## Background
On infectious wards, every first conversation with a patient costs a nurse a set of protective clothing and some risk. A hospital group's equipment workshop wants a wheeled triage and telepresence robot. It drives up to a patient, asks about symptoms, reads temperature and blood oxygen, and puts a doctor on its screen. The workshop will build 50 a year for its own wards.

## Goals
- Run 6 hours at 60 W average from a 24 V supply. The battery must be changed from outside within 10 minutes.
- Drive at 0.6 m/s or more, and stand within 0.3 m of an emergency stop.
- Let the doctor look 50° to each side, 10° down and 20° up while the base stands still.
- Cross 5 mm sills and 1:12 ramps.
- Stay upright on an 8° slope facing any way, and when the wheels stop dead at full speed.
- Withstand a steady push of 15 % of its weight at 1.25 m height, from any side.
- Let one person push it away when it is dead.

## Constraints
- At most 0.5 m wide and 1.5 m high, turning on the spot within a 0.65 m circle. Screen centre 1.05 to 1.35 m above the floor.
- At most 32 kg, with a hand hold on each side for 150 N upward.
- Where the head meets the neck, no finger may be trapped.
- Wiped daily with disinfectant; no cable outside.
- Given units: computer 117 × 112 × 51 mm (VESA 75, M4); 7 inch touch screen, glass 165 × 100 mm; depth camera 90 × 25 × 25 mm (two M3, 45 mm apart); thermometer with M12 barrel; oximeter with M20 barrel.
- Materials and bought units at most €6,000 a robot; moulds and forming tools at most €3,000 in all.

---

## What can knock it over
A screen at 1.2 m on a narrow base makes tipping the governing load case. I budget 25 kg, but the pieces add up to about 28.7 kg (282 N), so I work with that. I estimate the centre of mass 411 mm up and 74 mm behind the wheel axle.

- Ramp 1:12 plus 1 m/s²: (23 + 29 N) × 0.08 m / 2 = 2.1 Nm a wheel.
- A 5 mm sill from rest: 96 N × 28 mm = 2.7 Nm a wheel.
- Hand holds: 150 N upward each.

## Choices that shape the robot

| Question | Taken | Rejected, and why |
|---|---|---|
| Base | two driven wheels, one rear castor | Driven wheels among four castors: at 0.5 m width the pivots stand 182 mm out and a castor can swing its contact in to 158 mm. That bears a 13 % push, still a miss, so it would need feet as well, and sprung wheels besides. |
| Wheel drive | right-angle gearmotor | In-line gearmotor: only 56 mm lies between the middle and its mounting face. |
| Tilt | worm with slip clutch | Spur gears need a brake to hold the head without power. |
| Neck joint | drum in a slot | A bellows has folds that are hard to wipe. |
| Skin | bent sheet, one formed shoulder | Moulded shells: their moulds break the €3,000 limit. |

Two wheels and one castor always touch the floor together, so none of them needs a spring.

## Wheels, brakes and a skid
The axle lies 70 mm ahead of the column's centre, the castor's pivot 137 mm behind it. Each 160 mm wheel has a 24 V, 45 W gearmotor: 84 rpm gives 0.70 m/s, with 2.5 Nm rated and 5 Nm peak.

A 12 mm stainless axle in two 6001 bearings carries the wheel, so the gearbox carries no weight. At three times the standing load, 288 N × 55 mm / 170 mm³ = 93 MPa at the outer bearing, which takes 288 × 74 / 19 = 1.1 kN.

Spring brakes slip at 1.8 Nm; at 1.5 Nm they would let the robot roll on a slope of about 7.6°. They give 2 × 1.8 / 0.08 = 45 N, or 1.57 m/s², and a stop in 0.16 m. The castor would lift only at 9.81 × 74 / 411 = 1.77 m/s². A lever behind each wheel frees its brake for pushing, and a switch on it then keeps the wheels from being driven.

A dead stop is harder. Tipping over the wheels takes only 282 N × 6.6 mm = 1.9 J, and I estimate 3.7 J of pitching from full speed. So a clear polycarbonate blade, 12 mm thick, stands under the front with its nose 75 mm ahead of the axle and 7 mm off the floor. Going over that nose takes 282 N × 20 mm = 5.6 J. The gap passes a 5 mm sill, and leaves 1 mm at the foot of a 1:12 ramp.

## Four plates and a column
Four 8 mm plates, joined by slotted posts and short round spacers, carry everything, and the skin screws into their rims. The lowest is steel. At 4 kg it lowers the centre of mass by about 30 mm compared with aluminium, and it is the cheaper sheet. The others are aluminium, to stay within 32 kg.

Three identical shelves hold power board, computer and neck board. The top shelf's screws also hold a bracket behind each handle, so the 150 N goes into the posts.

## A head that looks round
The 165 mm glass with the camera above it leads to a head 245 mm wide and 177 mm high.

| Axis | Range | Needs | Drive gives |
|---|---|---|---|
| Pan | ±60° | on a level floor, friction and inertia only | 0.45 × 96/18 = 2.4 Nm before gear losses |
| Tilt | 10° down, 25° up | under 1.2 kg × 9.81 × 0.082 m = 1.0 Nm | 0.75 × 54/18 = 2.25 Nm before gear losses |

The 1.2 kg is an estimate. The pan turns on two 6807 bearings, 83 mm between centres; a 42 N push at 1.25 m loads the upper one with 42 × 262 / 83 = 133 N. The worm holds the tilt without power, but a hand could strip it. So the tilt wheel is clamped on a dry lining that slips at 4.5 Nm, just above the 4 Nm to which the motor's current is limited. At the gearmotor's shaft that is 4.5 × 18/54 = 1.5 Nm, twice its rating, so its maker must confirm that the worm bears it.

Two shields on the yoke form a drum of 52 mm radius about the tilt axis. The head's slot runs round it with a 1.5 mm gap that stays the same at every angle.

## Pieces for fifty a year

| Pieces | Material | Process, and what it asks |
|---|---|---|
| Base plate | S235 | laser, jig-drilled, powder-coated |
| Base deck, column floor, top deck | 6061 | laser, jig-drilled; the top deck's bore and pin holes cut in one set-up |
| Posts | 6063 | sawn slot profile, tapped ends |
| Shelves, handle brackets | 5052 | laser and bend; one inner radius, 4 mm |
| Side and rear strips | 5052 | laser, powder-coated; flat |
| Corner panels | white ABS | laser, bent hot; curved one way only |
| Shoulder | white ABS | vacuum-formed; 6° draft on the stop button's boss |
| Front strips | black acrylic | laser |
| Head bezel, head shell, shields | resin | printed and painted; no tool |
| Bearing blocks, motor mounts, yoke | 6061 | milled |
| Axles, pinions | 303 | turned; pinions hobbed |
| Pan wheel, tilt wheel | 6061, brass | turned, hobbed |
| Skid | polycarbonate | routed |

The shoulder is the only piece that needs a vacuum-forming tool. The long skins have round holes at the bottom and slots at the top: over 654 mm, ABS outgrows the aluminium frame by about 0.9 mm in 20 °C.

## Bought units and wiring
Bought are gearmotors, wheels, castor, bearings, a 25.6 V 15 Ah battery, converters, laser scanner, sonars and floor sensors, besides the given units. Power climbs the left of the lower frame and most signals the right. The head's cables pass through the pan spindle's 26 mm bore, with a loop below for the twist. The emergency stop opens two relays in series; only a reset button closes them again.

## Building it, and getting back in
1. Fit skid, drives, castor, drive board and battery tray to the base plate.
2. Build the column's cage on the bench, where a straight driver reaches each screw, and set it on the base.
3. Add the top deck with its pan joint, then shoulder, neck cover and yoke.
4. Build the head's frame, pin it to the yoke, set the clutch, plug in the cables and close the shell.
5. Slide in the battery; fit skins, hubs and wheels.

For a battery change, five screws free the rear skirt strip; the pack is unplugged and slides out backward by its own grip.

## Check against the brief

The model that follows doesn't yet have the feet, the contact edge and the larger battery asked for below. Feet and contact edge must be in before any robot goes to a ward; the battery must follow before the first packs have aged to 360 Wh.

| Target | Verdict |
|---|---|
| 24 V, 60 W, 6 h | 384 Wh / 60 W = 6.4 h when new; an aged pack falls short, so a larger one must be found that still holds 360 Wh at the end of its life. Only about 5 mm is free above the strap, so its fit must be checked; to be tested |
| Battery change in 10 min | to be tested |
| 0.6 m/s | met, 0.70 on a level floor; on ramps and sills the controller keeps to 0.25 |
| Stop in 0.3 m | 0.16 m worked out on the level; down a 1:12 ramp the brakes leave 1.57 − 0.82 = 0.75 m/s², which would take 0.33 m from full speed. So the controller keeps to 0.25 m/s from where the floor sensors see a ramp until the castor has left it: 0.25² / (2 × 0.75) = 0.04 m; to be tested |
| View 50°, 10° down, 20° up | met: 60°, 10°, 25° |
| 5 mm sill, 1:12 ramp | sill met by torque and gap; ramp to be tested, since its foot clears the skid by only 1 mm before the tyres give; both to be worked out again with the robot's own feet |
| 8° slope, any way | met: with castor and head turned the worst way, the nearest tipping line runs about 70 mm from the centre of mass, and atan(70 / 411) = 9.7°. Facing up or down the slope, holding takes 282 N × sin 8° × 0.08 m / 2 = 1.6 Nm a wheel; the brakes slip at 1.8 Nm, still below the 2.0 Nm that lifts the castor. That leaves an eighth each way, so the value must be set by the finished robot's weight, and the brakes' scatter tested |
| Dead stop at full speed | 3.7 J against 5.6 J; to be tested |
| 15 % push (42 N) at 1.25 m | **missed**: 25 N forward, about 16 N toward a rear corner |
| Pushed when dead | to be tested: the gears can be driven backward and levers free the brakes, but the push that it takes isn't known |
| Width 0.5 m, circle 0.65 m | met without the feet asked for below: 0.40 over the screw heads, 0.55 with the castor swinging; to be worked out again with them |
| Height 1.5 m, screen 1.05 to 1.35 m | met: 1.34 with the head tilted up; 1.215 |
| 32 kg | 28.7 by estimate as modelled, which leaves 3.3 kg for feet, contact edge and the larger battery; to be weighed with them |
| Hand holds, 150 N | met: 3 × 75 N × 72 mm / (40 × 3² mm³) = 45 MPa of shear in each of the bracket's feet, where 5052-H32 yields in shear at about 110 MPa |
| No trapped finger at the neck | the gap round the drum stays 1.5 mm. Between chin and neck tube a finger needs 25 mm (ISO 13854): a range down to 15° would leave about 23 mm at the lower stop, and ending it at 10° adds about 1 mm a degree, so 23 + 5 = 28 mm stay free; to be tested |
| Wiping; no cable outside | no cable runs outside; the coatings and plastics are to be tested with the disinfectant |
| Given units | met: VESA 75 holes for M4, a 165.6 × 100.6 mm frame for the glass, two M3 holes 45 mm apart for the camera, 12.3 and 20.3 mm holes for the barrels |
| €6,000; €3,000 tools | not costed yet: both sums must be worked out before release, the tools with the formers for the corner panels; served by sheet skins, printed head parts, the steel plate and a single vacuum-forming tool |

The missed push is the price of a base that stays close to the column: the robot is no support to lean on. A patient who does so could pull it over, so it needs fixed feet all round, just off the floor, whose outline stays more than 0.15 × 1250 mm = 188 mm from the centre of mass, even once the robot has tilted onto them. Their reach and gap have to be worked out with the ramps and the turning circle, and they will stick out at the bedside. The skid meets sills above about 6 mm and ramp feet steeper than 5.6°. Some cleaners craze polycarbonate, so the skid is inspected, and changed after a crash. There is no bumper, and behind the robot, where the scanner can't see, only a sonar looks. So a contact edge round the base and its feet must trip the emergency stop, and the speed backward must be low enough to stop within its travel.

design.py (build123d, millimetres) builds the pieces and their assembly, and ends with product, the parts list, where each made piece names the folder of its shop programs. Its other words: bodies: what moves as one, the first standing still; joins: how the copies of a body hold; joints: a tree, each at 0 in the pose drawn; couples: gears, screws, belts and cables; rolls: how it runs on the floor; cables: drawn only; order: each copy with the way it comes from, and how far; show: about six seconds of the product at work; along: threaded on before the wire is fixed; yearly: how many are made in a year; spec: the ratings, loads, sizes and flows of such a product; drives: what moves each axis. Part 1 of 4:

FILE: design.py
"""Hospital triage and telepresence robot: two driven wheels, a castor, a column and a head that pans and tilts."""

import functools
from math import acos, cos, degrees, pi, radians, sin, tan

from build123d import *


PITCH = {3: 0.5, 4: 0.7, 5: 0.8, 6: 1.0, 8: 1.25, 10: 1.5}
CLEAR = {3: 3.4, 4: 4.5, 5: 5.5, 6: 6.6, 8: 9.0}
CLINCH_HOLE = {3: 4.2, 4: 5.4, 5: 6.4}  # for self-clinching nuts and standoffs
SUNK_M3 = 6.8  # countersink for ISO 10642
LEAD_IN = 0.5
PIN_PRESS = 0.02  # a hole for an m6 pin is reamed this much under size
DOWEL_FLOAT, DOWEL_PLAY = 0.5, 0.04  # one dowel of a pair stands in a hole, the other in a slot that points at it: its float each way, and its play across
SIDES = (-1, 1)  # left, right
FRONT, RIGHT, REAR, LEFT = range(4)

PLATE, CORE, CORE_R = 8, 290, 85
CORNER = CORE / 2 - CORE_R
LAND_W = 88  # the rim stands out behind each strip
BASE_Z, DECK_Z, FLOOR_Z, TOP_Z = 111, 263, 324, 978
POST, POST_BORE, POST_THREAD = 20, 4.2, 14  # 20 x 20 profile with slot 6
POST_SLOT = [(3.1, 10), (3.1, 8.2), (5.5, 8.2), (5.5, 6.5), (2.9, 3.9)]
BASE_POST_X, BASE_POST_Y = 90, 107
POST_X, POST_Y = 95, 70
BASE_POST_L, POST_L = DECK_Z - BASE_Z - PLATE, TOP_Z - FLOOR_Z - PLATE
BAND_SPACER_D, BAND_SPACER_L = 20, FLOOR_Z - DECK_Z - PLATE
BAND_SPIGOT, BAND_SOCKET = (9, 2.5), (9.2, 3)  # the spacers stand in counterbores of deck and floor
RISER_X, RISER_Y, BUSH_D, BUSH_BORE = 118, 22, 34, 30  # power climbs on the left, signals on the right
MOTOR_WAY_X, MOTOR_WAY_Y = 122, 10  # motor leads pass the base plate
# Windows: x, y, width and depth
BASE_WINDOWS = [(0, 54, 96, 132)]  # the battery's tray closes it
FLOOR_WINDOWS = [(0, -58, 140, 110)]
FLOOR_COVER, FLOOR_COVER_HOLES = (164, 120), (152, 90)  # shuts that window against the open band
TOP_WINDOWS = [(0, -90, 150, 74), (0, 116, 150, 34), *[(s * 96, 0, 64, 96) for s in SIDES]]
WINDOW_R = 16

# Skin: white corner panels, lapped by a black strip on each flat
SKIN, MARGIN = 3, 15
DOOR_MARGIN = 6  # the rear skirt panels leave 108 between them, for the battery
FACE = CORE / 2 + SKIN
SHEET, BRACKET = 2, 3
EDGE_BREAK = 0.3  # on the long metal strips, which hands meet
FRONT_W, SIDE_W = 102, 118
SKIRT, COLUMN = (70, 276), (319, 1005)
DOOR, DOOR_W = (106, SKIRT[1]), SIDE_W  # the rear skirt strip is the battery's door; the castor swings under it
STRIP_W = {FRONT: FRONT_W, RIGHT: SIDE_W, REAR: FRONT_W, LEFT: SIDE_W}
STRIP_T = {FRONT: SKIN, RIGHT: SHEET, REAR: SHEET, LEFT: SHEET}
PANEL_SCREWS = {BASE_Z: (2.5, 45, 87.5), DECK_Z: (8.5, 45, 81.5), FLOOR_Z: (45,), TOP_Z: (2.5, 87.5)}  # degrees round the corner
STRIP_SCREWS = {BASE_Z: (-34, 34), DECK_Z: (-38, 0, 38), FLOOR_Z: (-38, 38), TOP_Z: (-38, 38)}
RIM_THREAD = 9.5
TOP_SLOT = 6.5  # the long skins hang on slots at the top, for heat and for the sawn length of the posts
AXLE_NOTCH = 22
BAND_GAP, BAND_TAB = 0.5, 9  # the band's cover closes its sides and back
HANDLE_Z, HANDLE_PITCH, HANDLE_BAR, HANDLE_OUT = 628, 96, 10, 32
KEY_Z, KEY_BOW, KEY_RING_D, KEY_TAG = 925, (20, 24), 18, (13, 46)
CHEST_Z, CHEST_D, CHEST_T, CHEST_RIM = 923, 96, 6, 2
THERMOMETER_Z = 946
OXIMETER_Z = 904
SONAR_Z, REAR_SONAR_Z = 225, (SKIRT[1] + COLUMN[0]) / 2
RESET_Z = 930
CHARGE_Z = 480
FAN_Z, FAN, FAN_T, FAN_HOLES = 720, 80, 25, 71.5  # 80 mm fan
INLET_Z, VENT_W, VENT_PITCH, VENTS = 385, 4, 8, 9

# Shoulder: half width against height, from its rim above the top deck up to the neck
NECK_Y, NECK_SEAT_Z = 20, 1080
SHOULDER_SHEET, SHOULDER_WALL, SHOULDER_GAP = 3, 2, 1.5
SHOULDER_TOP = NECK_SEAT_Z + SHOULDER_WALL
SHOULDER_LINE = [(142, TOP_Z + PLATE), (140.5, 1003), (134.5, 1020), (117, 1038), (89, 1058), (53, SHOULDER_TOP)]
SHOULDER_R, SHOULDER_HOLE, SHOULDER_ROWS = (82, 48), 56, 13
SEAL_T, SEAL_IN, SEAL_SQUEEZE = 8, 140.5, 1.5  # closed-cell foam fills the joint of shoulder and skin up to the skin's edge
# The stop button stands on a level boss behind the neck: pressed downward, between the wheels, it can't tip the robot
STOP_Y, STOP_Z, STOP_HOLE, STOP_NOTCH = 108, 1066, 22.3, (3.2, 24.1)  # 22 mm control device with its key, IEC 60947-5-1
STOP_BOSS_D, STOP_BOSS_H, STOP_BOSS_R, STOP_BOSS_DRAFT = 44, 56, 5, 6
NECK_D, NECK_BORE, NECK_TOP = 55, 50, 1140
NECK_FLANGE_D, NECK_FLANGE_T, NECK_FLARE = 98, 6, (31, 14)

# Head: rows of y, half width, bottom, top and corner radius
FACE_Y, SEAM_Y, HEAD_WALL, HEAD_EDGE = -62, -46, 2.5, 6
HEAD_ROWS = [(SEAM_Y, 122.5, 1142, 1319, 22), (-18, 110, 1145, 1312, 22), (10, 94, 1148, 1300, 22), (38, 75, 1154, 1281, 22), (62, 54, 1168, 1256, 20)]
CROWN, CHEEK_BULGE, CHIN = 0.233, 0.051, 0.037  # rise of the top, side and bottom arcs, in half widths
SCREEN_Z, SCREEN_LIT, SCREEN_GLASS, SCREEN_T = 1215, (154, 86), (165, 100), 6
SCREEN_BACK, SCREEN_DEPTH = (120, 70), 19.5
CAMERA_Z, CAMERA, CAMERA_HOLES = 1284, (90, 25, 25), 45  # two M3 at the back of a 90 mm depth camera
SCREEN_PLATE_Y, SCREEN_PLATE, SCREEN_PLATE_Z = -36, (208, 116), 1218
BEZEL_BOSSES = [(s * 96, z) for s in SIDES for z in (1168, 1268)]
SHELL_BOSSES = [(s * 76, z) for s in SIDES for z in (1168, 1268)]
SHELL_BOSS_D, SHELL_BOSS_FLOOR, SHELL_BOSS_BORE = 11, 14, 7
HEAD_VENTS, HEAD_VENT_Z = (60, 3, 6, 4), 1235  # length, width, pitch and rows
SPEAKER_X, SPEAKER, SPEAKER_HOLES = 84, (26, 48, 13), 56
MIC_Z, MIC, MIC_PITCH = 1154, (80, 11, 5), 22
PAD_T = 6  # foam behind the screen, squeezed by a third
PLUG_Z, PLUG_WINDOW, PLUG_GRIP = 1226, (64, 26), 0.04  # the screen's sockets face backward through its plate
# Plugs: x, body and tongue, each as width, height and length
SCREEN_PLUGS = {"HDMI": (-15, (20, 11, 30), (14, 4.5, 8)), "touch": (5, (11, 7, 22), (7, 2, 6)), "supply": (20, (9, 9, 24), (5, 5, 9))}

# Wheel drives, by their distance from the middle
WHEEL_D, WHEEL_W, WHEEL_X, RIM_D = 160, 26, 169, 136
AXLE_Y, AXLE_Z = -70, WHEEL_D / 2
HUB_X, HUB_D, HUB_PILOT, HUB_PCD = 159, 50, 22, 38
COUPLING_X, COUPLING_D, COUPLING_L, COUPLING_SPIDER = 70, 25, 30, 9
COUPLING_HUB, COUPLING_GRIP = (COUPLING_L - COUPLING_SPIDER) / 2, 10  # each shaft ends 0.5 short of the spider
COUPLING_SCREWS = (COUPLING_GRIP / 2, COUPLING_L - COUPLING_GRIP / 2)
AXLE_X, AXLE_FLAT = COUPLING_X + COUPLING_L - COUPLING_GRIP, COUPLING_GRIP
AXLE_D, AXLE_COLLAR, AXLE_THREAD = 12, 16, 11.5
AXLE_L = WHEEL_X + WHEEL_W - 0.5 - AXLE_X
KEY_W, KEY_L, KEY_SUNK, KEY_PROUD = 4, 14, 2.5, 1.8  # DIN 6885 key and keyways
AXLE_KEY_X = HUB_X + 2 + KEY_L / 2
WHEEL_BEARING = (AXLE_D, 28, 8)  # 6001
BLOCK_X, BLOCK_L, BLOCK_W, BLOCK_BELOW, BLOCK_LIP, BLOCK_LIP_D = 101, 32, 60, 23, 3, 24
BLOCK_ABOVE, BLOCK_HOLES, BLOCK_THREAD = BASE_Z - AXLE_Z, (44, 18), 13.5
BEARING_GAP = 11
BEARING_SPACER = (AXLE_D + 0.1, AXLE_COLLAR, BEARING_GAP)  # between the inner rings: bore, diameter and length
BEARING_PLAY = 0.2  # of the outer rings, between the block's lip and the guard
BEARING_X = (BLOCK_X + BLOCK_LIP, BLOCK_X + BLOCK_LIP + WHEEL_BEARING[2] + BEARING_GAP)
COLLAR_X = BEARING_X[1] + WHEEL_BEARING[2]
GUARD_X, GUARD_D, GUARD_T, GUARD_PCD, GUARD_NOSE, GUARD_L, GUARD_THREAD = BLOCK_X + BLOCK_L, 44, 3, 36, 20, 24, 8.5
AXLE_CLIP = (11.5, 1.1)  # groove for DIN 471
GEARBOX, GEARBOX_HOLES, GEARBOX_PILOT, MOTOR_SHAFT = (72, 52, 36), (40, 30), 20, (10, 24)
MOUNT_X = COUPLING_X + COUPLING_GRIP - MOTOR_SHAFT[1]
MOUNT_T, MOUNT_W, MOUNT_HOLES, MOUNT_THREAD = 10, 56, 32, 9.5
WHEEL_MOTOR_D, WHEEL_MOTOR_ENDS, MOUNT_BORE = 45, (110, 132, 146), GEARBOX_PILOT + 0.1  # motor, brake and encoder end there
MOUNT_DOWELS = 46
LEVER, LEVER_PIN, LEVER_RANGE = (70, 8, 4), 4, (0, 30)  # the brake's hand release, reached under the skirt behind each wheel
MOTOR_SIDE = (WHEEL_MOTOR_D - GEARBOX[2]) / 2  # how far the motor's can stands past the gearbox's face
LEVER_AT, CLEVIS = (sum(WHEEL_MOTOR_ENDS[:2]) / 2, 0, MOTOR_SIDE + 6), 14
# The lever holds its monitor switch closed only while it is home: the contact opens 5 degrees out, before the brake begins to lift
RELEASE_SWITCH, RELEASE_PLUNGER = (10, 6.4, 20), (3, 17)  # body; the plunger's diameter and height
RELEASE_SWITCH_AT = (LEVER_AT[0] - (CLEVIS + RELEASE_SWITCH[0]) / 2, 0, MOTOR_SIDE)
DOWEL, DOWEL_L, DOWEL_HOLE = 4, 16, 9

# Castor, on a pillar under the rear strip
CASTOR_Y, CASTOR_TRAIL, CASTOR_D, CASTOR_H, CASTOR_W, CASTOR_TREAD = 137, 24, 75, 104, 60, 22
CASTOR_STEM, CASTOR_COLLAR, CASTOR_PIN = (10, 15), 6, 42  # M10 x 15, screwed into the base plate
PILLAR_D, PILLAR_L, PILLAR_BORE = 20, BASE_Z - CASTOR_H, 10.5

# Anti-tip skid: a clear blade behind the front strip. It passes over sills and ramps, and meets the floor only when the robot pitches forward
SKID_Y, SKID_T, SKID_ROOT, SKID_HEEL = -111, 12, 64, 24  # the middle of its root, under the base plate
SKID_GAP, SKID_NOSE_R, SKID_HEEL_R = 7, 6, 10
SKID_NOSE = (SKID_NOSE_R - FACE - STRIP_T[FRONT] - SKID_Y, SKID_GAP + SKID_NOSE_R - BASE_Z)  # flush with the strip's face
SKID_TAB, SKID_TAB_LEAD_IN, SKID_TAB_PLAY, SKID_RELIEF = (16, 7), 1, (0.8, 0.4), 5  # its play in the plate's slot: across and along
SKID_HOLES, SKID_NUT_DEPTH = 40, 16
BARREL_NUT, BARREL_PLAY, BARREL_SLOT = (10, SKID_T), 0.2, (1.2, 1.5)  # cross dowel M5
SKID_SCREW = (5, 30)

# Battery: it slides freely in from behind, under its strap; the door's pad presses it against the tray's lip
BATTERY, BATTERY_Y, TRAY_Y = (104, 160, 134), 62, 50
BATTERY_STEP, BATTERY_SOCKET = (36, 32), (40, 20, 18)  # socket and fuse stand in a step behind the door
BATTERY_GRIP, BATTERY_GRIP_Z, BATTERY_GRIP_LIP = (80, 18, 36), 74, (4, 12)
TRAY_T, TRAY_R, TRAY_LIP, TRAY_W, TRAY_EAR = 1.5, 1.5, 14, BATTERY[0] + 2, (158, 80)
STRAP_W, STRAP_T, STRAP_R, STRAP_SCREW_X, STRAP_SCREW_PITCH, TRAY_SCREW_Y = 30, 2, 3, 70, 16, -30
DOOR_PAD, DOOR_PAD_Z = (70, 30, 8), 145  # foam, squeezed by a quarter
STRAP_IN, STRAP_H = BATTERY[0] + 2, BATTERY[2] + 1

# Floor sensors: they look ahead and down through the band, from above the scanner's plane
FLOOR_SENSOR, FLOOR_SENSOR_SUNK, FLOOR_SENSOR_DIP = (20, 10, 5), 1.5, 40
HOLDER_R, HOLDER_SPLAY, HOLDER_W, HOLDER_D, HOLDER_FACE, HOLDER_EAR, HOLDER_HOLES = 70, 12, 26, 20, 16, 3, 35

# Shelves and electronics
SHELF_Z = (410, 530, 650)  # power board, computer, neck board
SHELF_W, SHELF_L, SHELF_FLANGE, BEND_R = 2 * POST_X - POST, 200, 32, 4
SHELF_SCREW = SHELF_Z[2] - HANDLE_Z  # screws pass through the posts; those of the top shelf hold the handles' brackets too
SHELF_WINDOWS, SHELF_WINDOW_R = [(0, -70, 96, 36), (0, 72, 130, 36)], 8  # the bars along their edges take the cable ties
HAT_H, HAT_FOOT, HAT_NUTS = 40, POST_Y + 12, 40
BOARD, BOARD_T, BOARD_HOLES, STANDOFF, SHELF_STANDOFF = (140, 100), 1.6, (130, 90), 10, 12
WHEEL_BOARD_Y = -86
PC, VESA = (117, 112, 51), 75  # VESA 75
HUB_BOX, HUB_BOX_Y, HUB_BOX_HOLES = (110, 30, 20), -80, 120
CONVERTER, CONVERTER_Y, CONVERTER_PITCH, CONVERTER_HOLES = (46, 62, 24), 55, 58, 74
SCANNER_Y, SCANNER_D, SCANNER_H, SCANNER_PCD = -85, 76, (20, 21), 56
# Sockets on the boards: x and y of each one's middle
POWER_SOCKET_H, SIGNAL_SOCKET_H, USB_SOCKET_H = 10.5, 6, 4
POWER_SOCKETS = {"battery": (-48, -38), "charge": (-27, -38), "key": (-6, -38), "19 V": (14, -38), "12 V": (31, -38), "5 V": (48, -38),
                 "control": (-52, 40), "stop": (-30, 40), "reset": (-8, 40), "wheels": (25, 40), "neck": (48, 40)}
DRIVE_SOCKETS = {"motor A": (-40, 38), "supply": (-15, 38), "motor B": (10, 38), "usb": (68, 8), "encoder A": (-51, -40), "encoder B": (-35, -40),
                 "aux 1": (-18, -40), "aux 2": (-2, -40), "aux 3": (14, -40), "aux 4": (30, -40), "control": (48, -40),
                 "floor A": (-47, -24), "floor B": (-30, -24), "brake A": (-14, -24), "brake B": (0, -24), "lever A": (-30, -12), "lever B": (-18, -12)}

# Pan joint
MODULE, BACKLASH, TOOTH_W = 1, 0.08, 8  # the pan's gears run greased; the tilt's take a dry film, which keeps its clutch dry
PAN_TEETH, TILT_TEETH, PINION_TEETH = 96, 54, 18
PINION_HUB, PINION_BORE, PINION_SCREW = (14, 7), 6, 3.5
PAN_RANGE, TILT_RANGE = (-60, 60), (-10, 25)  # further down, the chin would come within a finger's 25 of the neck tube
PAN_BEARING, CABLE_BORE = (35, 47, 7), 26  # 6807
HOUSING_Z = TOP_Z + PLATE
HOUSING_D, HOUSING_L, HOUSING_PILOT, HOUSING_LIP, HOUSING_LIP_D = 54, NECK_SEAT_Z - HOUSING_Z, 5, 3, 44
HOUSING_FLANGE_T, HOUSING_FOOT, HOUSING_FOOT_PCD, HOUSING_HEAD, HOUSING_HEAD_PCD = 8, 76, 66, 88, 78
PAN_BEARING_GAP, PAN_CLIP = 76, (49.5, 1.85)  # groove to DIN 472
PAN_RING = (41.7, PAN_CLIP[0], 1.7)  # a spiral ring has no lugs, and clears the spindle's shoulder by 1.6
PAN_BEARING_Z = (HOUSING_Z - HOUSING_PILOT + HOUSING_LIP, HOUSING_Z - HOUSING_PILOT + HOUSING_LIP + PAN_BEARING[2] + PAN_BEARING_GAP)
PAN_SHOULDER_Z, PAN_SHOULDER_D = PAN_BEARING_Z[1] + PAN_BEARING[2], 38.5
PAN_WHEEL_Z, PAN_WHEEL_HUB, PAN_SLIP = 958, (50, 8), PAN_BEARING[0] + 0.02
PAN_TEETH_Z = PAN_WHEEL_Z + PAN_WHEEL_HUB[1]
PAN_SPACER = (HOUSING_LIP_D - 1, PAN_BEARING[1] - 0.1, PAN_BEARING_GAP)
PAN_COLLAR = (PAN_BEARING[0] + 0.1, PAN_SHOULDER_D, PAN_BEARING_Z[0] - PAN_TEETH_Z - TOOTH_W)
PAN_KEY_Z = PAN_WHEEL_Z + 2 + KEY_L / 2
WAVE_T, PAN_NUT, PAN_NUT_PITCH = 1.5, (50, 11), 1.5  # GUK M35 x 1.5; the spindle's thread runs through its locking ring
SPINDLE_Z, SPINDLE_THREAD, SPINDLE_D, SPINDLE_PILOT, SPINDLE_PCD, SPINDLE_HOLE = 942, 14.5, 48, (30, 3), 38, 11.5
PAN_STOP_R, PAN_SLOT, PAN_PIN = 42, 122, (4, 18)
# A steel flag on the pan wheel lies under the home switch through one half of the range, and its edge passes at pan 0:
# at power-up the switch tells which way zero lies. The gap is set by the switch's thread, within its assured range of 1.6.
HOME_SWITCH, HOME_PITCH, HOME_NUT, HOME_R, HOME_GAP = (8, 30), 1, (13, 4), 54, 0.8  # M8 x 1
FLAG_R, FLAG_T, FLAG_SPAN, FLAG_SCREW_R, FLAG_SCREW_ANGLES = (37.5, 60), 1.5, 68, 42.5, (16, 52)
FLAG_Z = PAN_TEETH_Z + TOOTH_W
HOME_Y, HOME_Z = NECK_Y - HOME_R, FLAG_Z + FLAG_T + HOME_GAP
PAN_MOTOR_Y = NECK_Y + MODULE * (PAN_TEETH + PINION_TEETH) / 2
PAN_MOTOR, PAN_MOTOR_PCD, PAN_MOTOR_PILOT = (28, 82), 22, 14
# The gears' centres hold to 0.1: the deck's bore, dowel hole and dowel slot are cut in one set-up, and so are the mount's bore and holes
PILOT_PLAY = 0.03
PAN_MOUNT, PAN_MOUNT_BACK, PAN_MOUNT_GAP, PAN_MOUNT_WEB = (80, 28, 27), 3, 44, 3
PAN_MOUNT_SCREWS, PAN_MOUNT_DOWELS = ([(s * 31, PAN_MOUNT_BACK + t * 6.5) for s in SIDES] for t in SIDES)
PAN_MOUNT_Z = TOP_Z - PAN_MOUNT[2]
WIPER, WIPER_BORE = (53, 3), SPINDLE_D - 1

# Tilt joint
YOKE_Z, TILT_Z = 1143, 1185
YOKE_W, YOKE_R, YOKE_EAR, YOKE_BASE = 52, 20, 8, 10
TILT_BEARING, TILT_FLANGE = (10, 19, 5), (21, 1)  # F6800
TILT_SEAT = TILT_BEARING[1] - 0.01  # a light press, K7
TILT_GAP, TILT_WHEEL_T, TILT_BOSS = 8, 6, 12.8
TILT_SPACER_L = TILT_GAP - 0.5  # the right bearing places the head; the left one floats on the axle
TILT_SPACER = (TILT_BEARING[0] + 0.1, TILT_BOSS, TILT_SPACER_L)
TILT_SPIGOT, TILT_SOCKET = (15, 2.5), (15.2, 3)  # holds the wheel in the yoke until the axle is in
CHEEK_X, CHEEK_T, CHEEK_R, CHEEK_TOP, CHEEK_SCREWS = YOKE_W / 2 + TILT_GAP + TILT_FLANGE[1], 6, 24, 48, (-18, 42)
CHEEK_DOWEL, CHEEK_DOWELS, CHEEK_DOWEL_HOLE = (3, 8), (0, 33), 7
CHEEK_FRONT, CHEEK_THREAD = SCREEN_PLATE_Y + SHEET - NECK_Y, 7.5
TILT_STOP_R, TILT_PIN, TILT_OVERRUN = 16.5, (5, 24), 2
TILT_PIN_PLAY = degrees((CHEEK_T - TILT_PIN[0]) / 2 / TILT_STOP_R)  # the slot is wider than the pin, which runs so far past the centre of each end
TILT_SLOT = (TILT_RANGE[0] - TILT_OVERRUN + TILT_PIN_PLAY, TILT_RANGE[1] + TILT_OVERRUN - TILT_PIN_PLAY)
TILT_CENTRES = MODULE * (TILT_TEETH + PINION_TEETH) / 2
TILT_GEARBOX, TILT_MOTOR_HOLES = (32, 46, 22), [(s * 9, y) for s in SIDES for y in (-9, 24)]
NECK_SHAFT_L = 22
# The gear guard shuts in pinion and mesh; its side ends 1 from the yoke when the head is on its lower stop
SHROUD_GAP, SHROUD_WALL, SHROUD_EAR, SHROUD_TAIL = 1, 1.5, 3, 8
SHROUD_SCREWS = [(-TILT_CENTRES, s * 18) for s in SIDES]
ANGLE_SENSOR, ANGLE_SENSOR_HOLES, MAGNET, MAGNET_SUNK = (20, 20, 9), 32, (6, 4), 2  # reads the head against the axle, behind the clutch
# Slip clutch: two disc springs press the tilt wheel on a dry lining on the yoke's right ear with 750 N. It slips at
# 750 N x (0.3 x 17.2 mm + 0.15 x 5.7 mm at the boss) = 4.5 Nm, so that a hand can't strip the worm.
LINING, DISC, DISC_H = (28, 2 * YOKE_R, 1.5), (10.2, 20, 0.8), 0.95  # DIN 2093 B 20, as fitted
TILT_CLIP, TILT_CLIP_X = (8, 16, 1), YOKE_W / 2 - YOKE_EAR  # DIN 6799, inside the ear
CLUTCH_SPACER_X = CHEEK_X - TILT_FLANGE[1] + TILT_BEARING[2]
DISC_X = CLUTCH_SPACER_X + TILT_SPACER_L
TILT_AXLE_X, TILT_RELIEF, TOMMY_D = (-40, 62), (7.7, 3.15), 4
TILT_THREAD_X = DISC_X - 0.5
# Two shields on the yoke make a drum about the tilt axis. It fills the head's neck slot at every tilt, with a gap that never
# changes and takes no finger. Angles count from straight down; each shield reaches past the slot's edge at the hard stop.
SHIELD_R, SHIELD_W, SHIELD_WALL, SHIELD_EYE, SHIELD_GAP = 52, 56, 2, 32, 1.5
SHIELD_Z, SHIELD_PLAY = NECK_TOP + 1, 0.2
FRONT_SHIELD_END, REAR_SHIELD_END = 84, 152
SHIELD_SCREWS, SHIELD_SEAT, SHIELD_THREAD = (42, 5), 10, 7.5  # pitch and height in the yoke's base; the wall under their heads
NECK_SLOT_R, NECK_SLOT_W = SHIELD_R + SHIELD_GAP, SHIELD_W + 2 * SHIELD_GAP
THROAT_Z, COAMING_Z = 1155, 1153  # the bezel's tongue roofs the slot ahead of the drum; a rim lines the slot's sides
PLATE_NOTCH = (NECK_SLOT_W + 1, 1180)  # width and top of the front shield's way through the screen plate


# Places

UP, DOWN = (Align.CENTER, Align.CENTER, Align.MIN), (Align.CENTER, Align.CENTER, Align.MAX)
FLIP = Rot(180, 0, 0)


def grid(width, depth, x=0, y=0):
    return [(x + i * width / 2, y + j * depth / 2) for i in SIDES for j in SIDES]


def ring(pcd, count, start=45, x=0, y=0):
    return [(x + pcd / 2 * cos(a), y + pcd / 2 * sin(a)) for a in (radians(start + 360 * k / count) for k in range(count))]


def on_flat(side, z, across=0, out=0):
    """On one of the column's flats, where the strip lies: y up, z outward."""
    return Rot(0, 0, 90 * side) * Pos(across, -FACE - out, z) * Rot(90, 0, 0)


def on_strip(side, z, across=0):
    return on_flat(side, z, across, STRIP_T[side])


def corner(quarter, z):
    """The centre of a corner's curve; quarter 0 is the front right one."""
    return Rot(0, 0, 90 * quarter) * Pos(CORNER, -CORNER, z)


def on_curve(angle, radius):
    return Rot(0, 0, angle) * Pos(0, -radius) * Rot(90, 0, 0)


def sideways(s, x, y, z):
    """On an axis across the robot, x from the middle on side s: y up, z outward."""
    return Plane((s * x, y, z), x_dir=(0, s, 0), z_dir=(s, 0, 0)).location


def on_axle(s, x):
    return sideways(s, x, AXLE_Y, AXLE_Z)


def on_tilt(s, x, ahead=0):
    return sideways(s, x, NECK_Y - ahead, TILT_Z)


def on_pan(z):
    return Pos(0, NECK_Y, z)


def facing(y, x=0, z=0):
    """In the head, parallel to its face: y up, z forward."""
    return Pos(x, y, z) * Rot(90, 0, 0)


BASE_POSTS, POSTS = grid(2 * BASE_POST_X, 2 * BASE_POST_Y), grid(2 * POST_X, 2 * POST_Y)
RISERS, MOTOR_WAYS = [(s * RISER_X, RISER_Y) for s in SIDES], [(s * MOTOR_WAY_X, MOTOR_WAY_Y) for s in SIDES]
BLOCK_SCREWS = [p for s in SIDES for p in grid(BLOCK_HOLES[1], BLOCK_HOLES[0], s * (BLOCK_X + BLOCK_L / 2), AXLE_Y)]
BLOCK_DOWELS = [(s * (BLOCK_X + BLOCK_L / 2), AXLE_Y + t * BLOCK_HOLES[0] / 2) for s in SIDES for t in SIDES]
MOUNT_SCREWS = grid(2 * MOUNT_X + MOUNT_T, MOUNT_HOLES, 0, AXLE_Y)
MOUNT_PINS = grid(2 * MOUNT_X + MOUNT_T, MOUNT_DOWELS, 0, AXLE_Y)
DRIVE_PIN_SLOTS, DRIVE_PIN_HOLES = ((BLOCK_DOWELS + MOUNT_PINS)[k::2] for k in (0, 1))  # ahead of the axle, and behind it
SKID_SCREWS = [(0, SKID_Y + t * SKID_HOLES / 2) for t in SIDES]
STRAP_SCREWS = grid(2 * STRAP_SCREW_X, STRAP_SCREW_PITCH)
TRAY_SCREWS = [(s * STRAP_SCREW_X, TRAY_SCREW_Y) for s in SIDES]
CONVERTER_SCREWS = [(k * CONVERTER_PITCH, CONVERTER_Y + t * CONVERTER_HOLES / 2) for k in (-1, 0, 1) for t in SIDES]
PAN_DECK_SCREWS, PAN_DECK_DOWELS = ([(x, y + PAN_MOTOR_Y) for x, y in spots] for spots in (PAN_MOUNT_SCREWS, PAN_MOUNT_DOWELS))
PAN_PIN_HOLE, PAN_PIN_SLOT = PAN_DECK_DOWELS  # the slot lies across the line of the gears' centres
FLAG_SCREWS = [ring(2 * FLAG_SCREW_R, 1, 270 + a)[0] for a in FLAG_SCREW_ANGLES]
FLOOR_COVER_SCREWS = grid(*FLOOR_COVER_HOLES, *FLOOR_WINDOWS[0][:2])
HOLDERS = [Pos(s * CORNER, -CORNER, FLOOR_Z) * Rot(0, 0, s * HOLDER_SPLAY) * Pos(0, -HOLDER_R) * FLIP for s in SIDES]  # y ahead, z down
HOLDER_SCREWS = [tuple((place * Pos(s * HOLDER_HOLES / 2, 0)).position)[:2] for place in HOLDERS for s in SIDES]
SPEAKER_SCREWS = grid(2 * SPEAKER_X, SPEAKER_HOLES, 0, SCREEN_PLATE_Z)
CHEEK_HOLES, CHEEK_PINS = ([(s * (CHEEK_X + CHEEK_T / 2), TILT_Z + y) for s in SIDES for y in row] for row in (CHEEK_SCREWS, CHEEK_DOWELS))
CHEEK_PIN_HOLES, CHEEK_PIN_SLOTS = (CHEEK_PINS[k::2] for k in (0, 1))  # level with the tilt axis, and above it


# Features, at the places that are active

def blind(d, depth):
    Cylinder(d / 2, depth, align=DOWN, mode=Mode.SUBTRACT)


def tapped(size, depth):
    """A blind thread, with its tap drill three pitches deeper."""
    blind(size, depth)
    blind(size - PITCH[size], depth + 3 * PITCH[size])


def drilled_socket(d, depth):
    """It ends in the drill's point."""
    blind(d, depth)
    with Locations(Pos(0, 0, -depth) * FLIP):
        Cone(d / 2, 0, d / 2 / tan(radians(59)), align=UP, mode=Mode.SUBTRACT)


def lead_in(d, *mouths):
    with Locations(*mouths):
        Cone(d / 2, d / 2 + LEAD_IN, LEAD_IN, align=DOWN, mode=Mode.SUBTRACT)


def through(d, spots):
    with Locations(*spots):
        Hole(d / 2)


def windows(rows, radius, mode=Mode.SUBTRACT):
    for x, y, width, depth in rows:
        with Locations((x, y)):
            RectangleRounded(width, depth, radius, mode=mode)


def dowel_slots(d, spots, mode=Mode.SUBTRACT, way=90):
    with Locations(*spots):
        SlotCenterToCenter(2 * DOWEL_FLOAT, d + DOWEL_PLAY, rotation=way, mode=mode)


def skin_hole(z, mode=Mode.SUBTRACT):
    """For a screw of the skin in the plate at z."""
    if z == TOP_Z:
        SlotOverall(TOP_SLOT, CLEAR[4], rotation=90, mode=mode)
    else:
        Circle(CLEAR[4] / 2, mode=mode)


def rim_places(z, bare=()):
    """The skin's screws in a plate's rim; on the bare flats the band's cover takes the place of the land."""
    return [*[corner(q, PLATE / 2) * on_curve(a, CORE_R) for q in range(4) for a in PANEL_SCREWS[z]],
            *[on_flat(side, PLATE / 2, x, -SKIN * (side in bare)) for side in range(4) for x in STRIP_SCREWS[z]]]


def rim_threads(z, bare=()):
    with Locations(*rim_places(z, bare)):
        tapped(4, RIM_THREAD)


# Sketches

def plate_outline(openings=(), bare=()):
    with BuildSketch() as outline:
        RectangleRounded(CORE, CORE, CORE_R)
        with Locations(*[Rot(0, 0, 90 * side) * Pos(0, -CORE / 2) for side in range(4) if side not in bare]):
            with Locations((0, -SKIN)):
                RectangleRounded(LAND_W, 2 * SKIN, 1, align=(Align.CENTER, Align.MIN))
        windows(openings, WINDOW_R)
    return outline.sketch


def half_section(*points):
    """The half section of a turned piece, as radius and height."""
    with BuildSketch(Plane.XZ) as section:
        Polygon(*points, align=None)
    return section.sketch


def sleeve_section(bore, d, length, edge=0.3):
    r0, r1 = bore / 2, d / 2
    return half_section((r0, 0), (r1 - edge, 0), (r1, edge), (r1, length - edge), (r1 - edge, length), (r0, length))


def bent_section(plane, corners, thickness, radius):
    """Sheet of one thickness, bent at the corners of its middle line."""
    with BuildSketch(plane) as section:
        with BuildLine() as middle:
            FilletPolyline(*corners, radius=radius + thickness / 2)
        trace(middle.line, line_width=thickness)
    return section.sketch


def head_outline(y, half, bottom, top, radius, inset=0):
    """Four arcs with round corners, across the head at y."""
    x, low, high = half * (1 - CHEEK_BULGE), bottom + half * CHIN, top - half * CROWN
    with BuildSketch(facing(y)) as outline:
        with BuildLine():
            ThreePointArc((-x, low), (0, bottom), (x, low))
            ThreePointArc((x, low), (half, (low + high) / 2), (x, high))
            ThreePointArc((x, high), (0, top), (-x, high))
            ThreePointArc((-x, high), (-half, (low + high) / 2), (-x, low))
        make_face()
        fillet(outline.vertices(), radius)
        if inset:
            offset(amount=-inset)
    return outline.sketch


def shoulder_sections(inset):
    """Rounded squares that narrow toward the neck, inset from the outer face."""
    line = Edge.make_spline([Vector(*p) for p in SHOULDER_LINE], tangents=[Vector(-0.05, 1), Vector(-1, 0.6)])
    (wide, _), (narrow, _) = SHOULDER_LINE[0], SHOULDER_LINE[-1]
    sections = []
    for k in range(SHOULDER_ROWS):
        at, way = line @ (k / (SHOULDER_ROWS - 1)), line % (k / (SHOULDER_ROWS - 1))
        share = (wide - at.X) / (wide - narrow)
        half, radius = at.X - inset * way.Y, SHOULDER_R[0] + share * (SHOULDER_R[1] - SHOULDER_R[0]) - inset * way.Y
        height = at.Y + inset * way.X - HOUSING_Z
        if inset and k == SHOULDER_ROWS - 1:
            half, height = half + 0.6, HOUSING_L
        with BuildSketch(Pos(0, share * NECK_Y, height)) as section:
            RectangleRounded(2 * half, 2 * half, radius)
        sections.append(section.sketch)
    return sections


def gear_outline(teeth, z):
    """Involute teeth at 20 degrees, one of them on +x."""
    pitch = MODULE * teeth / 2
    base, root, tip = pitch * cos(radians(20)), pitch - 1.25 * MODULE, pitch + MODULE
    involute = lambda r: tan(acos(min(base / r, 1))) - acos(min(base / r, 1))
    half = lambda r: (pi * MODULE / 2 - BACKLASH) / (2 * pitch) + involute(pitch) - involute(r)
    foot, step = max(base, root), 2 * pi / teeth
    at = lambda r, s, k=0: (r * cos(k * step + s * half(r)), r * sin(k * step + s * half(r)))
    with BuildLine() as tooth:
        for s in SIDES:
            ThreePointArc(at(foot, s), at((foot + tip) / 2, s), at(tip, s))
            if foot > root:
                Line(at(root, s), at(foot, s))
        RadiusArc(at(tip, -1), at(tip, 1), -tip)
        RadiusArc(at(root, 1), at(root, -1, 1), -root)
    rim = Face(Wire([edge.rotate(Axis.Z, 360 * k / teeth) for k in range(teeth) for edge in tooth.edges()]))
    return Pos(0, 0, z) * (rim if rim.normal_at().Z > 0 else -rim)


# Skin

def corner_panel(span, rows, notch=None, margin=MARGIN):
    """A quarter round with a flat margin at each side; notch is the angle round the corner, in degrees, where the axle passes."""
    outer = CORE_R + SKIN
    with BuildPart() as panel:
        with BuildSketch():
            Circle(outer)
            Circle(CORE_R, mode=Mode.SUBTRACT)
            Rectangle(outer, outer, align=(Align.MIN, Align.MAX), mode=Mode.INTERSECT)
            with Locations((0, -CORE_R)):
                Rectangle(margin, SKIN, align=Align.MAX)
            with Locations((CORE_R, 0)):
                Rectangle(SKIN, margin, align=Align.MIN)
        extrude(amount=span[1] - span[0])
        for z in rows:
            with BuildSketch(*[Pos(0, 0, z + PLATE / 2 - span[0]) * on_curve(a, outer) for a in PANEL_SCREWS[z]]):
                skin_hole(z, Mode.ADD)
            extrude(amount=-2 * SKIN, mode=Mode.SUBTRACT)
        if notch is not None:
            with BuildSketch(Pos(0, 0, AXLE_Z - span[0]) * on_curve(notch, outer)):
                Circle(AXLE_NOTCH / 2)
                Rectangle(AXLE_NOTCH, AXLE_NOTCH, align=(Align.CENTER, Align.MAX))
            extrude(amount=-2 * SKIN, mode=Mode.SUBTRACT)
    return panel.part


NOTCH_ANGLE = degrees(acos((-AXLE_Y - CORNER) / (CORE_R + SKIN / 2)))


def make_column_panel():
    return corner_panel(COLUMN, (FLOOR_Z, TOP_Z))


def make_rear_skirt_panel():
    return corner_panel(SKIRT, (BASE_Z, DECK_Z), margin=DOOR_MARGIN)


def make_right_skirt_panel():
    return corner_panel(SKIRT, (BASE_Z, DECK_Z), NOTCH_ANGLE)


def make_left_skirt_panel():
    with BuildPart() as panel:
        add(mirror(make_right_skirt_panel(), Plane(origin=(0, 0, 0), z_dir=(1, 1, 0)), mode=Mode.PRIVATE))
    return panel.part


def strip(side, span, holes=(), slots=(), width=None):
    """A flat strip with its screw holes; holes are (across, height, diameter), slots (height, length)."""
    with BuildPart() as flat:
        with BuildSketch(Pos(0, -span[0])):
            with Locations((0, sum(span) / 2)):
                RectangleRounded(width or STRIP_W[side], span[1] - span[0], 1)
            for z in (z for z in STRIP_SCREWS if span[0] < z < span[1]):
                with Locations(*[(x, z + PLATE / 2) for x in STRIP_SCREWS[z]]):
                    skin_hole(z)
            for x, z, d in holes:
                with Locations((x, z)):
                    Circle(d / 2, mode=Mode.SUBTRACT)
            for z, length in slots:
                with Locations((0, z)):
                    SlotOverall(length, VENT_W, mode=Mode.SUBTRACT)
        extrude(amount=STRIP_T[side])
    return flat.part


def vents(face):
    return [wire for wire in face.inner_wires() if wire.bounding_box().size.X > FAN / 2]


def with_broken_edges(blank):
    """Outline and vents are chamfered on the outer face; heads and collars cover the other holes."""
    with BuildPart() as flat:
        add(blank)
        face = flat.faces().sort_by(Axis.Z)[-1]
        chamfer([edge for wire in (face.outer_wire(), *vents(face)) for edge in wire.edges()], EDGE_BREAK)
    return flat.part


M16_HOLE = 16.3
SONAR_HOLE = (0, SONAR_Z, M16_HOLE)
CHEST_HOLES = [(0, THERMOMETER_Z, 12.3), (0, OXIMETER_Z, 20.3)]
HANDLE_HOLES = [(0, HANDLE_Z + s * HANDLE_PITCH / 2, CLEAR[4]) for s in SIDES] + [(s * HAT_NUTS / 2, HANDLE_Z, CLEAR[4]) for s in SIDES]


def make_front_strip():
    return strip(FRONT, COLUMN, CHEST_HOLES)


def make_left_strip():
    return with_broken_edges(strip(LEFT, COLUMN, HANDLE_HOLES))


def make_right_strip():
    return with_broken_edges(strip(RIGHT, COLUMN, [*HANDLE_HOLES, (0, KEY_Z, 20.3)]))


def make_rear_strip():
    rows = [VENT_PITCH * (k - VENTS // 2) for k in range(VENTS)]
    outlet = [(FAN_Z + h, round(2 * ((FAN / 2 - 2) ** 2 - h * h) ** 0.5)) for h in rows]
    fan_screws = [(x, z, CLEAR[4]) for x, z in grid(FAN_HOLES, FAN_HOLES, 0, FAN_Z)]
    return with_broken_edges(strip(REAR, COLUMN, [(0, RESET_Z, M16_HOLE), (0, CHARGE_Z, M16_HOLE), *fan_screws], outlet + [(INLET_Z + h, FAN - 6) for h in rows]))


def make_front_skirt_strip():
    return strip(FRONT, SKIRT, [SONAR_HOLE])


def make_side_skirt_strip():
    return strip(RIGHT, SKIRT, [SONAR_HOLE])


def make_rear_skirt_strip():
    return strip(REAR, DOOR, width=DOOR_W)


BAND = (SKIRT[1] + BAND_GAP, COLUMN[0] - BAND_GAP)
BAND_TABS = (DECK_Z + PLATE / 2 - BAND_TAB, FLOOR_Z + PLATE / 2 + BAND_TAB)
BAND_SIDES = (RIGHT, REAR, LEFT)


def make_band_cover():
    """Closes the scanner's slot at the sides and back; its tabs lie behind the strips."""
    with BuildPart() as cover:
        with BuildSketch():
            RectangleRounded(2 * FACE, 2 * FACE, CORE_R + SKIN)
            RectangleRounded(CORE, CORE, CORE_R, mode=Mode.SUBTRACT)
            with Locations((0, -SIDE_W / 2)):
                Rectangle(2 * CORE, CORE, align=(Align.CENTER, Align.MAX), mode=Mode.SUBTRACT)
        extrude(amount=BAND[1] - BAND[0])
        with Locations(*[on_flat(side, sum(BAND_TABS) / 2 - BAND[0]) for side in BAND_SIDES]):
            Box(LAND_W, BAND_TABS[1] - BAND_TABS[0], SKIN, align=DOWN)
        with Locations(*[on_flat(side, z + PLATE / 2 - BAND[0], x) for side in BAND_SIDES for z in (DECK_Z, FLOOR_Z) for x in STRIP_SCREWS[z]]):
            blind(CLEAR[4], SKIN)
        with Locations(on_flat(REAR, REAR_SONAR_Z - BAND[0])):
            blind(M16_HOLE, SKIN)
    return cover.part


STOP_SEAT = Pos(0, STOP_Y, STOP_Z - HOUSING_Z)
STOP_KEY_Y = STOP_NOTCH[1] - (STOP_HOLE + STOP_NOTCH[0]) / 2  # the centre of the notch's round end


def stop_key(width):
    with BuildSketch() as key:
        SlotCenterPoint((0, STOP_KEY_Y / 2), (0, STOP_KEY_Y), width)
    return key.sketch


def stop_boss(inset):
    slope = tan(radians(STOP_BOSS_DRAFT))
    top = STOP_BOSS_D / 2 - inset * (1 - slope)
    with BuildPart() as boss:
        with Locations(STOP_SEAT * Pos(0, 0, -inset)):
            Cone(top + STOP_BOSS_H * slope, top, STOP_BOSS_H, align=DOWN, rotation=(0, 0, -90))
        fillet(boss.edges().filter_by(GeomType.CIRCLE).sort_by(Axis.Z)[-1], STOP_BOSS_R - inset)
    return boss.part


@functools.cache
def shoulder_room():
    """The inside of the shoulder, which is the shape of its forming tool."""
    with BuildPart() as room:
        loft(shoulder_sections(SHOULDER_WALL))
        add(stop_boss(SHOULDER_WALL))
    return room.part


def make_shoulder():
    with BuildPart() as shoulder:
        loft(shoulder_sections(0))
        add(stop_boss(0))
        add(shoulder_room(), mode=Mode.SUBTRACT)
        split(bisect_by=Plane.XY.offset(SHOULDER_GAP))  # it hangs from the neck, clear of the deck
        with Locations((0, NECK_Y, SHOULDER_TOP - HOUSING_Z)):
            blind(SHOULDER_HOLE, 2 * SHOULDER_WALL)
            with Locations(*ring(HOUSING_HEAD_PCD, 4)):
                blind(CLEAR[4], 2 * SHOULDER_WALL)
        with Locations(STOP_SEAT):
            blind(STOP_HOLE, 2 * SHOULDER_WALL)
        extrude(STOP_SEAT * stop_key(STOP_NOTCH[0]), amount=-2 * SHOULDER_WALL, mode=Mode.SUBTRACT)
    return shoulder.part


def make_shoulder_seal():
    """Stuck round the shoulder; panels squeeze it by a quarter, and strips by a sixth."""
    half = CORE / 2 + SEAL_SQUEEZE
    with BuildPart() as seal:
        with BuildSketch():
            RectangleRounded(2 * half, 2 * half, half - CORNER)
            with PolarLocations(0, 2, 0, 180):
                RectangleRounded(2 * (CORNER - MARGIN), 2 * (half + SKIN), 1)
            RectangleRounded(2 * SEAL_IN, 2 * SEAL_IN, SEAL_IN - CORNER, mode=Mode.SUBTRACT)
        extrude(amount=SEAL_T)
    return seal.part


def make_neck_cover():
    height, (flare_r, flare_z) = NECK_TOP - SHOULDER_TOP, NECK_FLARE
    with BuildPart() as cover:
        with BuildSketch(Plane.XZ) as section:
            Polygon((NECK_BORE / 2, 0), (NECK_FLANGE_D / 2, 0), (NECK_FLANGE_D / 2, NECK_FLANGE_T), (flare_r, flare_z), (NECK_D / 2, flare_z + 8),
                    (NECK_D / 2, height), (NECK_BORE / 2, height), align=None)
            fillet([v for v in section.vertices() if NECK_FLANGE_T - 1 < v.Y < height - 1], 3)
        revolve()
        with Locations((0, 0, WIPER[1])):
            blind(WIPER[0], WIPER[1])  # seat of the felt wiper
        with Locations(Pos(0, 0, NECK_FLANGE_T)), Locations(*ring(HOUSING_HEAD_PCD, 4)):
            blind(CLEAR[4], NECK_FLANGE_T)
            Cylinder(4.5, flare_z, align=UP, mode=Mode.SUBTRACT)
    return cover.part


def make_chest_bezel():
    r, floor = CHEST_D / 2, CHEST_T - CHEST_RIM
    with BuildPart() as bezel:
        revolve(half_section((0, 0), (r, 0), (r, floor), (r - CHEST_RIM, CHEST_T), (r - 2 * CHEST_RIM, CHEST_T), (r - 3 * CHEST_RIM, floor), (0, floor)))
        for x, z, d in CHEST_HOLES:
            through(d, [(x, z - CHEST_Z)])
    return bezel.part


HEAD_ORIGIN = Pos(0, FACE_Y, SCREEN_Z)  # on the face, at the middle of the screen
IN_HEAD = HEAD_ORIGIN.inverse()

def make_head_bezel():
    outline, inside = HEAD_ROWS[0][1:], FACE_Y + HEAD_WALL
    with BuildPart() as bezel:
        extrude(IN_HEAD * head_outline(SEAM_Y, *outline), amount=SEAM_Y - FACE_Y)
        fillet(bezel.faces().sort_by(Axis.Y)[0].edges(), HEAD_EDGE)
        extrude(IN_HEAD * head_outline(SEAM_Y, *outline, inset=HEAD_WALL), amount=SEAM_Y - inside, mode=Mode.SUBTRACT)
        fillet(bezel.faces().filter_by(Axis.Y).sort_by(Axis.Y)[1].edges(), HEAD_EDGE - HEAD_WALL)
        with BuildSketch(IN_HEAD * facing(inside, z=SCREEN_Z)):  # frame that locates the screen
            Rectangle(SCREEN_GLASS[0] + 4.6, SCREEN_GLASS[1] + 4.6)
            Rectangle(SCREEN_GLASS[0] + 0.6, SCREEN_GLASS[1] + 0.6, mode=Mode.SUBTRACT)
        extrude(amount=-4)
        with Locations(*[IN_HEAD * facing(SCREEN_PLATE_Y, x, z) * FLIP for x, z in BEZEL_BOSSES]):
            Cylinder(4.5, SCREEN_PLATE_Y - inside, align=DOWN)
            blind(4, 8)  # for an M3 insert
        with BuildSketch(IN_HEAD * facing(FACE_Y)):
            with Locations((0, SCREEN_Z)):
                RectangleRounded(SCREEN_LIT[0] + 1, SCREEN_LIT[1] + 1, 1)
            with Locations((0, CAMERA_Z)):
                SlotOverall(CAMERA[0] + 1, CAMERA[1] + 1)
            with Locations((0, MIC_Z)), GridLocations(MIC_PITCH, 0, 4, 1):
                Circle(0.75)  # sound ports
        extrude(amount=-HEAD_WALL, mode=Mode.SUBTRACT)
        with BuildSketch(IN_HEAD * sideways(1, 0, 0, 0)):  # tongue that shuts the neck slot up to the front shield
            root, foot, roof = SEAM_Y - HEAD_WALL, outline[1] + HEAD_WALL / 2, THROAT_Z + HEAD_WALL
            Polygon((root, foot), (SEAM_Y, foot), (SEAM_Y, THROAT_Z), (NECK_Y, THROAT_Z), (NECK_Y, roof), (root, roof), align=None)
            with Locations((NECK_Y, TILT_Z)):
                Circle(NECK_SLOT_R, mode=Mode.SUBTRACT)
        extrude(amount=SHIELD_W / 2, both=True)
    return bezel.part


def make_head_shell():
    outline, back, plate = HEAD_ROWS[0][1:], HEAD_ROWS[-1], SCREEN_PLATE_Y + SHEET
    with BuildPart() as skin:
        loft([IN_HEAD * head_outline(*row) for row in HEAD_ROWS])
    with BuildPart() as bosses:
        with Locations(*[IN_HEAD * facing(plate, x, z) for x, z in SHELL_BOSSES]):
            Cylinder(SHELL_BOSS_D / 2, back[0] - plate, align=DOWN)
    with BuildPart() as room:
        rows = [*HEAD_ROWS[:-1], (back[0] - HEAD_WALL, back[1] + 2, back[2] - 2, back[3] + 3, back[4])]
        loft([IN_HEAD * head_outline(*row, inset=HEAD_WALL + 0.5) for row in rows])
        add(bosses.part, mode=Mode.SUBTRACT)
        with Locations(IN_HEAD * Pos(0, 0, COAMING_Z)):
            Box(NECK_SLOT_W + 2 * HEAD_WALL, -2 * SEAM_Y, COAMING_Z - NECK_TOP, align=DOWN, mode=Mode.SUBTRACT)
    with BuildPart() as shell:
        add(skin.part)
        add(room.part, mode=Mode.SUBTRACT)
        extrude(IN_HEAD * head_outline(SEAM_Y + 2, *outline, inset=2), amount=2)  # rim
        extrude(IN_HEAD * head_outline(SEAM_Y, *outline, inset=HEAD_WALL + 0.3), amount=3)  # lip that enters the bezel
        extrude(IN_HEAD * head_outline(SEAM_Y + 2, *outline, inset=2 * HEAD_WALL), amount=5, mode=Mode.SUBTRACT)
        with Locations(*[IN_HEAD * facing(plate, x, z) for x, z in SHELL_BOSSES]):
            blind(CLEAR[3], SHELL_BOSS_FLOOR)
            with Locations((0, 0, -SHELL_BOSS_FLOOR)):
                blind(SHELL_BOSS_BORE, back[0] - plate)
        with BuildSketch(IN_HEAD * on_tilt(1, 0)):  # neck slot
            Circle(NECK_SLOT_R)
            Rectangle(NECK_Y - FACE_Y, NECK_SLOT_R, align=Align.MAX)
        extrude(amount=NECK_SLOT_W / 2, both=True, mode=Mode.SUBTRACT)
        with BuildSketch(*[IN_HEAD * sideways(s, SPEAKER_X, -10, SCREEN_PLATE_Z) for s in SIDES]):  # speaker grilles
            with GridLocations(0, 7, 1, 6):
                SlotOverall(22, 3)
        extrude(amount=outline[0] - SPEAKER_X, mode=Mode.SUBTRACT)
        with BuildSketch(IN_HEAD * facing(back[0], z=HEAD_VENT_Z)):  # vents
            with GridLocations(0, HEAD_VENTS[2], 1, HEAD_VENTS[3]):
                SlotOverall(*HEAD_VENTS[:2])
        extrude(amount=2 * HEAD_WALL, mode=Mode.SUBTRACT)
    return shell.part


# Frame

def make_base_plate():
    with BuildPart() as plate:
        extrude(plate_outline(BASE_WINDOWS), amount=PLATE)
        through(BUSH_D, MOTOR_WAYS)
        through(CLEAR[6], BLOCK_SCREWS)
        through(DOWEL, DRIVE_PIN_HOLES)
        with BuildSketch():
            dowel_slots(DOWEL, DRIVE_PIN_SLOTS, Mode.ADD)
            with Locations((0, SKID_Y)):
                RectangleRounded(SKID_T + SKID_TAB_PLAY[0], SKID_TAB[0] + SKID_TAB_PLAY[1], LEAD_IN)
        extrude(amount=PLATE, mode=Mode.SUBTRACT)
        through(CLEAR[5], BASE_POSTS + MOUNT_SCREWS + SKID_SCREWS)
        through(CASTOR_STEM[0], [(0, CASTOR_Y)])
        through(4, [(x, y + TRAY_Y) for x, y in STRAP_SCREWS + TRAY_SCREWS])
        through(3, grid(*BOARD_HOLES, 0, WHEEL_BOARD_Y))
        rim_threads(BASE_Z)
    return plate.part


def make_base_deck():
    with BuildPart() as plate:
        extrude(plate_outline(bare=BAND_SIDES), amount=PLATE)
        through(BUSH_D, RISERS)
        through(CLEAR[5], BASE_POSTS + POSTS)
        with Locations(*[(x, y, PLATE) for x, y in POSTS]):
            drilled_socket(*BAND_SOCKET)
        through(CLEAR[3], ring(SCANNER_PCD, 4, y=SCANNER_Y))
        rim_threads(DECK_Z, BAND_SIDES)
    return plate.part


def make_column_floor():
    with BuildPart() as plate:
        extrude(plate_outline(FLOOR_WINDOWS, BAND_SIDES), amount=PLATE)
        through(BUSH_D, RISERS)
        through(CLEAR[5], POSTS)
        with Locations(*[Pos(x, y) * FLIP for x, y in POSTS]):
            drilled_socket(*BAND_SOCKET)
        through(4, CONVERTER_SCREWS)
        through(3, FLOOR_COVER_SCREWS + HOLDER_SCREWS)
        rim_threads(FLOOR_Z, BAND_SIDES)
    return plate.part


def make_floor_cover():
    with BuildPart() as cover:
        with BuildSketch():
            RectangleRounded(*FLOOR_COVER, 6)
        extrude(amount=SKIN)
        through(CLEAR[3], grid(*FLOOR_COVER_HOLES))
    return cover.part


HOLDER_SLOPE = Pos(0, HOLDER_D / 2, HOLDER_EAR) * Rot(FLOOR_SENSOR_DIP - 90, 0, 0) * Pos(0, -HOLDER_FACE / 2)  # the middle of the sloping face


def make_sensor_holder():
    foot = (HOLDER_SLOPE * Pos(0, -HOLDER_FACE / 2)).position
    with BuildPart() as holder:
        with BuildSketch(Plane.YZ):
            Polygon((-HOLDER_D / 2, 0), (HOLDER_D / 2, 0), (HOLDER_D / 2, HOLDER_EAR), (foot.Y, foot.Z), (-HOLDER_D / 2, foot.Z), align=None)
        extrude(amount=HOLDER_W / 2, both=True)
        with BuildSketch():
            SlotCenterToCenter(HOLDER_HOLES, 10)
        extrude(amount=HOLDER_EAR)
        through(CLEAR[3], [(s * HOLDER_HOLES / 2, 0) for s in SIDES])
        with Locations(HOLDER_SLOPE):
            Box(FLOOR_SENSOR[0] + 0.6, FLOOR_SENSOR[1] + 0.6, FLOOR_SENSOR_SUNK, align=DOWN, mode=Mode.SUBTRACT)
        with Locations(facing(-HOLDER_D / 2, z=(HOLDER_SLOPE * Pos(0, 0, -FLOOR_SENSOR_SUNK)).position.Z)):
            blind(5, HOLDER_D)  # for the sensor's lead
    return holder.part


def make_top_deck():
    with BuildPart() as plate:
        extrude(plate_outline(TOP_WINDOWS), amount=PLATE)
        with BuildSketch():
            with Locations((0, NECK_Y)):
                Circle((HOUSING_D + PILOT_PLAY) / 2)
                SlotArc(Edge.make_circle(PAN_STOP_R, start_angle=270 - PAN_SLOT / 2, end_angle=270 + PAN_SLOT / 2), PLATE)  # hard stops of the pan
            dowel_slots(DOWEL, [PAN_PIN_SLOT], Mode.ADD, way=0)
        extrude(amount=PLATE, mode=Mode.SUBTRACT)
        through(CLEAR[5], POSTS)
        through(CLEAR[4], ring(HOUSING_FOOT_PCD, 4, y=NECK_Y))
        lead_in(HOUSING_D + PILOT_PLAY, (0, NECK_Y, PLATE))
        through(5, PAN_DECK_SCREWS)
        through(DOWEL, [PAN_PIN_HOLE])
        through(HOME_SWITCH[0], [(0, HOME_Y)])
        rim_threads(TOP_Z)
    return plate.part


POST_QUARTER = [(POST / 2, POST / 2 - 1), (POST / 2 - 1, POST / 2), *POST_SLOT, *[(-x, y) for x, y in reversed(POST_SLOT)]]
POST_OUTLINE = [p for x_way, y_way in ((1, 0), (0, 1), (-1, 0), (0, -1)) for p in [(x * x_way - y * y_way, x * y_way + y * x_way) for x, y in POST_QUARTER]]


def post(length, cross_holes=()):
    with BuildPart() as profile:
        with BuildSketch():
            Polygon(*POST_OUTLINE, align=None)
            Circle(POST_BORE / 2, mode=Mode.SUBTRACT)
        extrude(amount=length)
        with Locations(FLIP, Pos(0, 0, length)):
            blind(5, POST_THREAD)
        for place in cross_holes:
            through(CLEAR[5], [place])
    return profile.part


def make_base_post():
    return post(BASE_POST_L)


POST_HOLES = [sideways(1, POST / 2, 0, z - SHELF_SCREW - FLOOR_Z - PLATE) for z in SHELF_Z]


def make_column_post():
    return post(POST_L, POST_HOLES)


def sleeve(bore, d, length):
    with BuildPart() as turned:
        revolve(sleeve_section(bore, d, length))
    return turned.part


def make_band_spacer():
    (spigot, length), top = BAND_SPIGOT, BAND_SPACER_L
    bore, r, body, c = CLEAR[5] / 2, spigot / 2, BAND_SPACER_D / 2, LEAD_IN
    with BuildPart() as spacer:
        revolve(half_section((bore, -length), (r - c, -length), (r, c - length), (r, 0), (body, 0), (body, top), (r, top), (r, top + length - c), (r - c, top + length), (bore, top + length)))
    return spacer.part


def make_castor_pillar():
    return sleeve(PILLAR_BORE, PILLAR_D, PILLAR_L)


SKID_NUT_HOLES = [(t * SKID_HOLES / 2, -SKID_NUT_DEPTH) for t in SIDES]
SKID_SCREW_HOLES = [Pos(x, 0, SKID_T / 2) * Rot(-90, 0, 0) for x, _ in SKID_NUT_HOLES]
SKID_HOLE_DEPTH = SKID_SCREW[1] - PLATE + 3


def nose_tangent(point, turn):
    """Where an edge of the skid from that point runs into its nose."""
    way = Vector(point) - Vector(SKID_NOSE)
    return Vector(SKID_NOSE) + way.normalized().rotate(Axis.Z, turn * degrees(acos(SKID_NOSE_R / way.length))) * SKID_NOSE_R
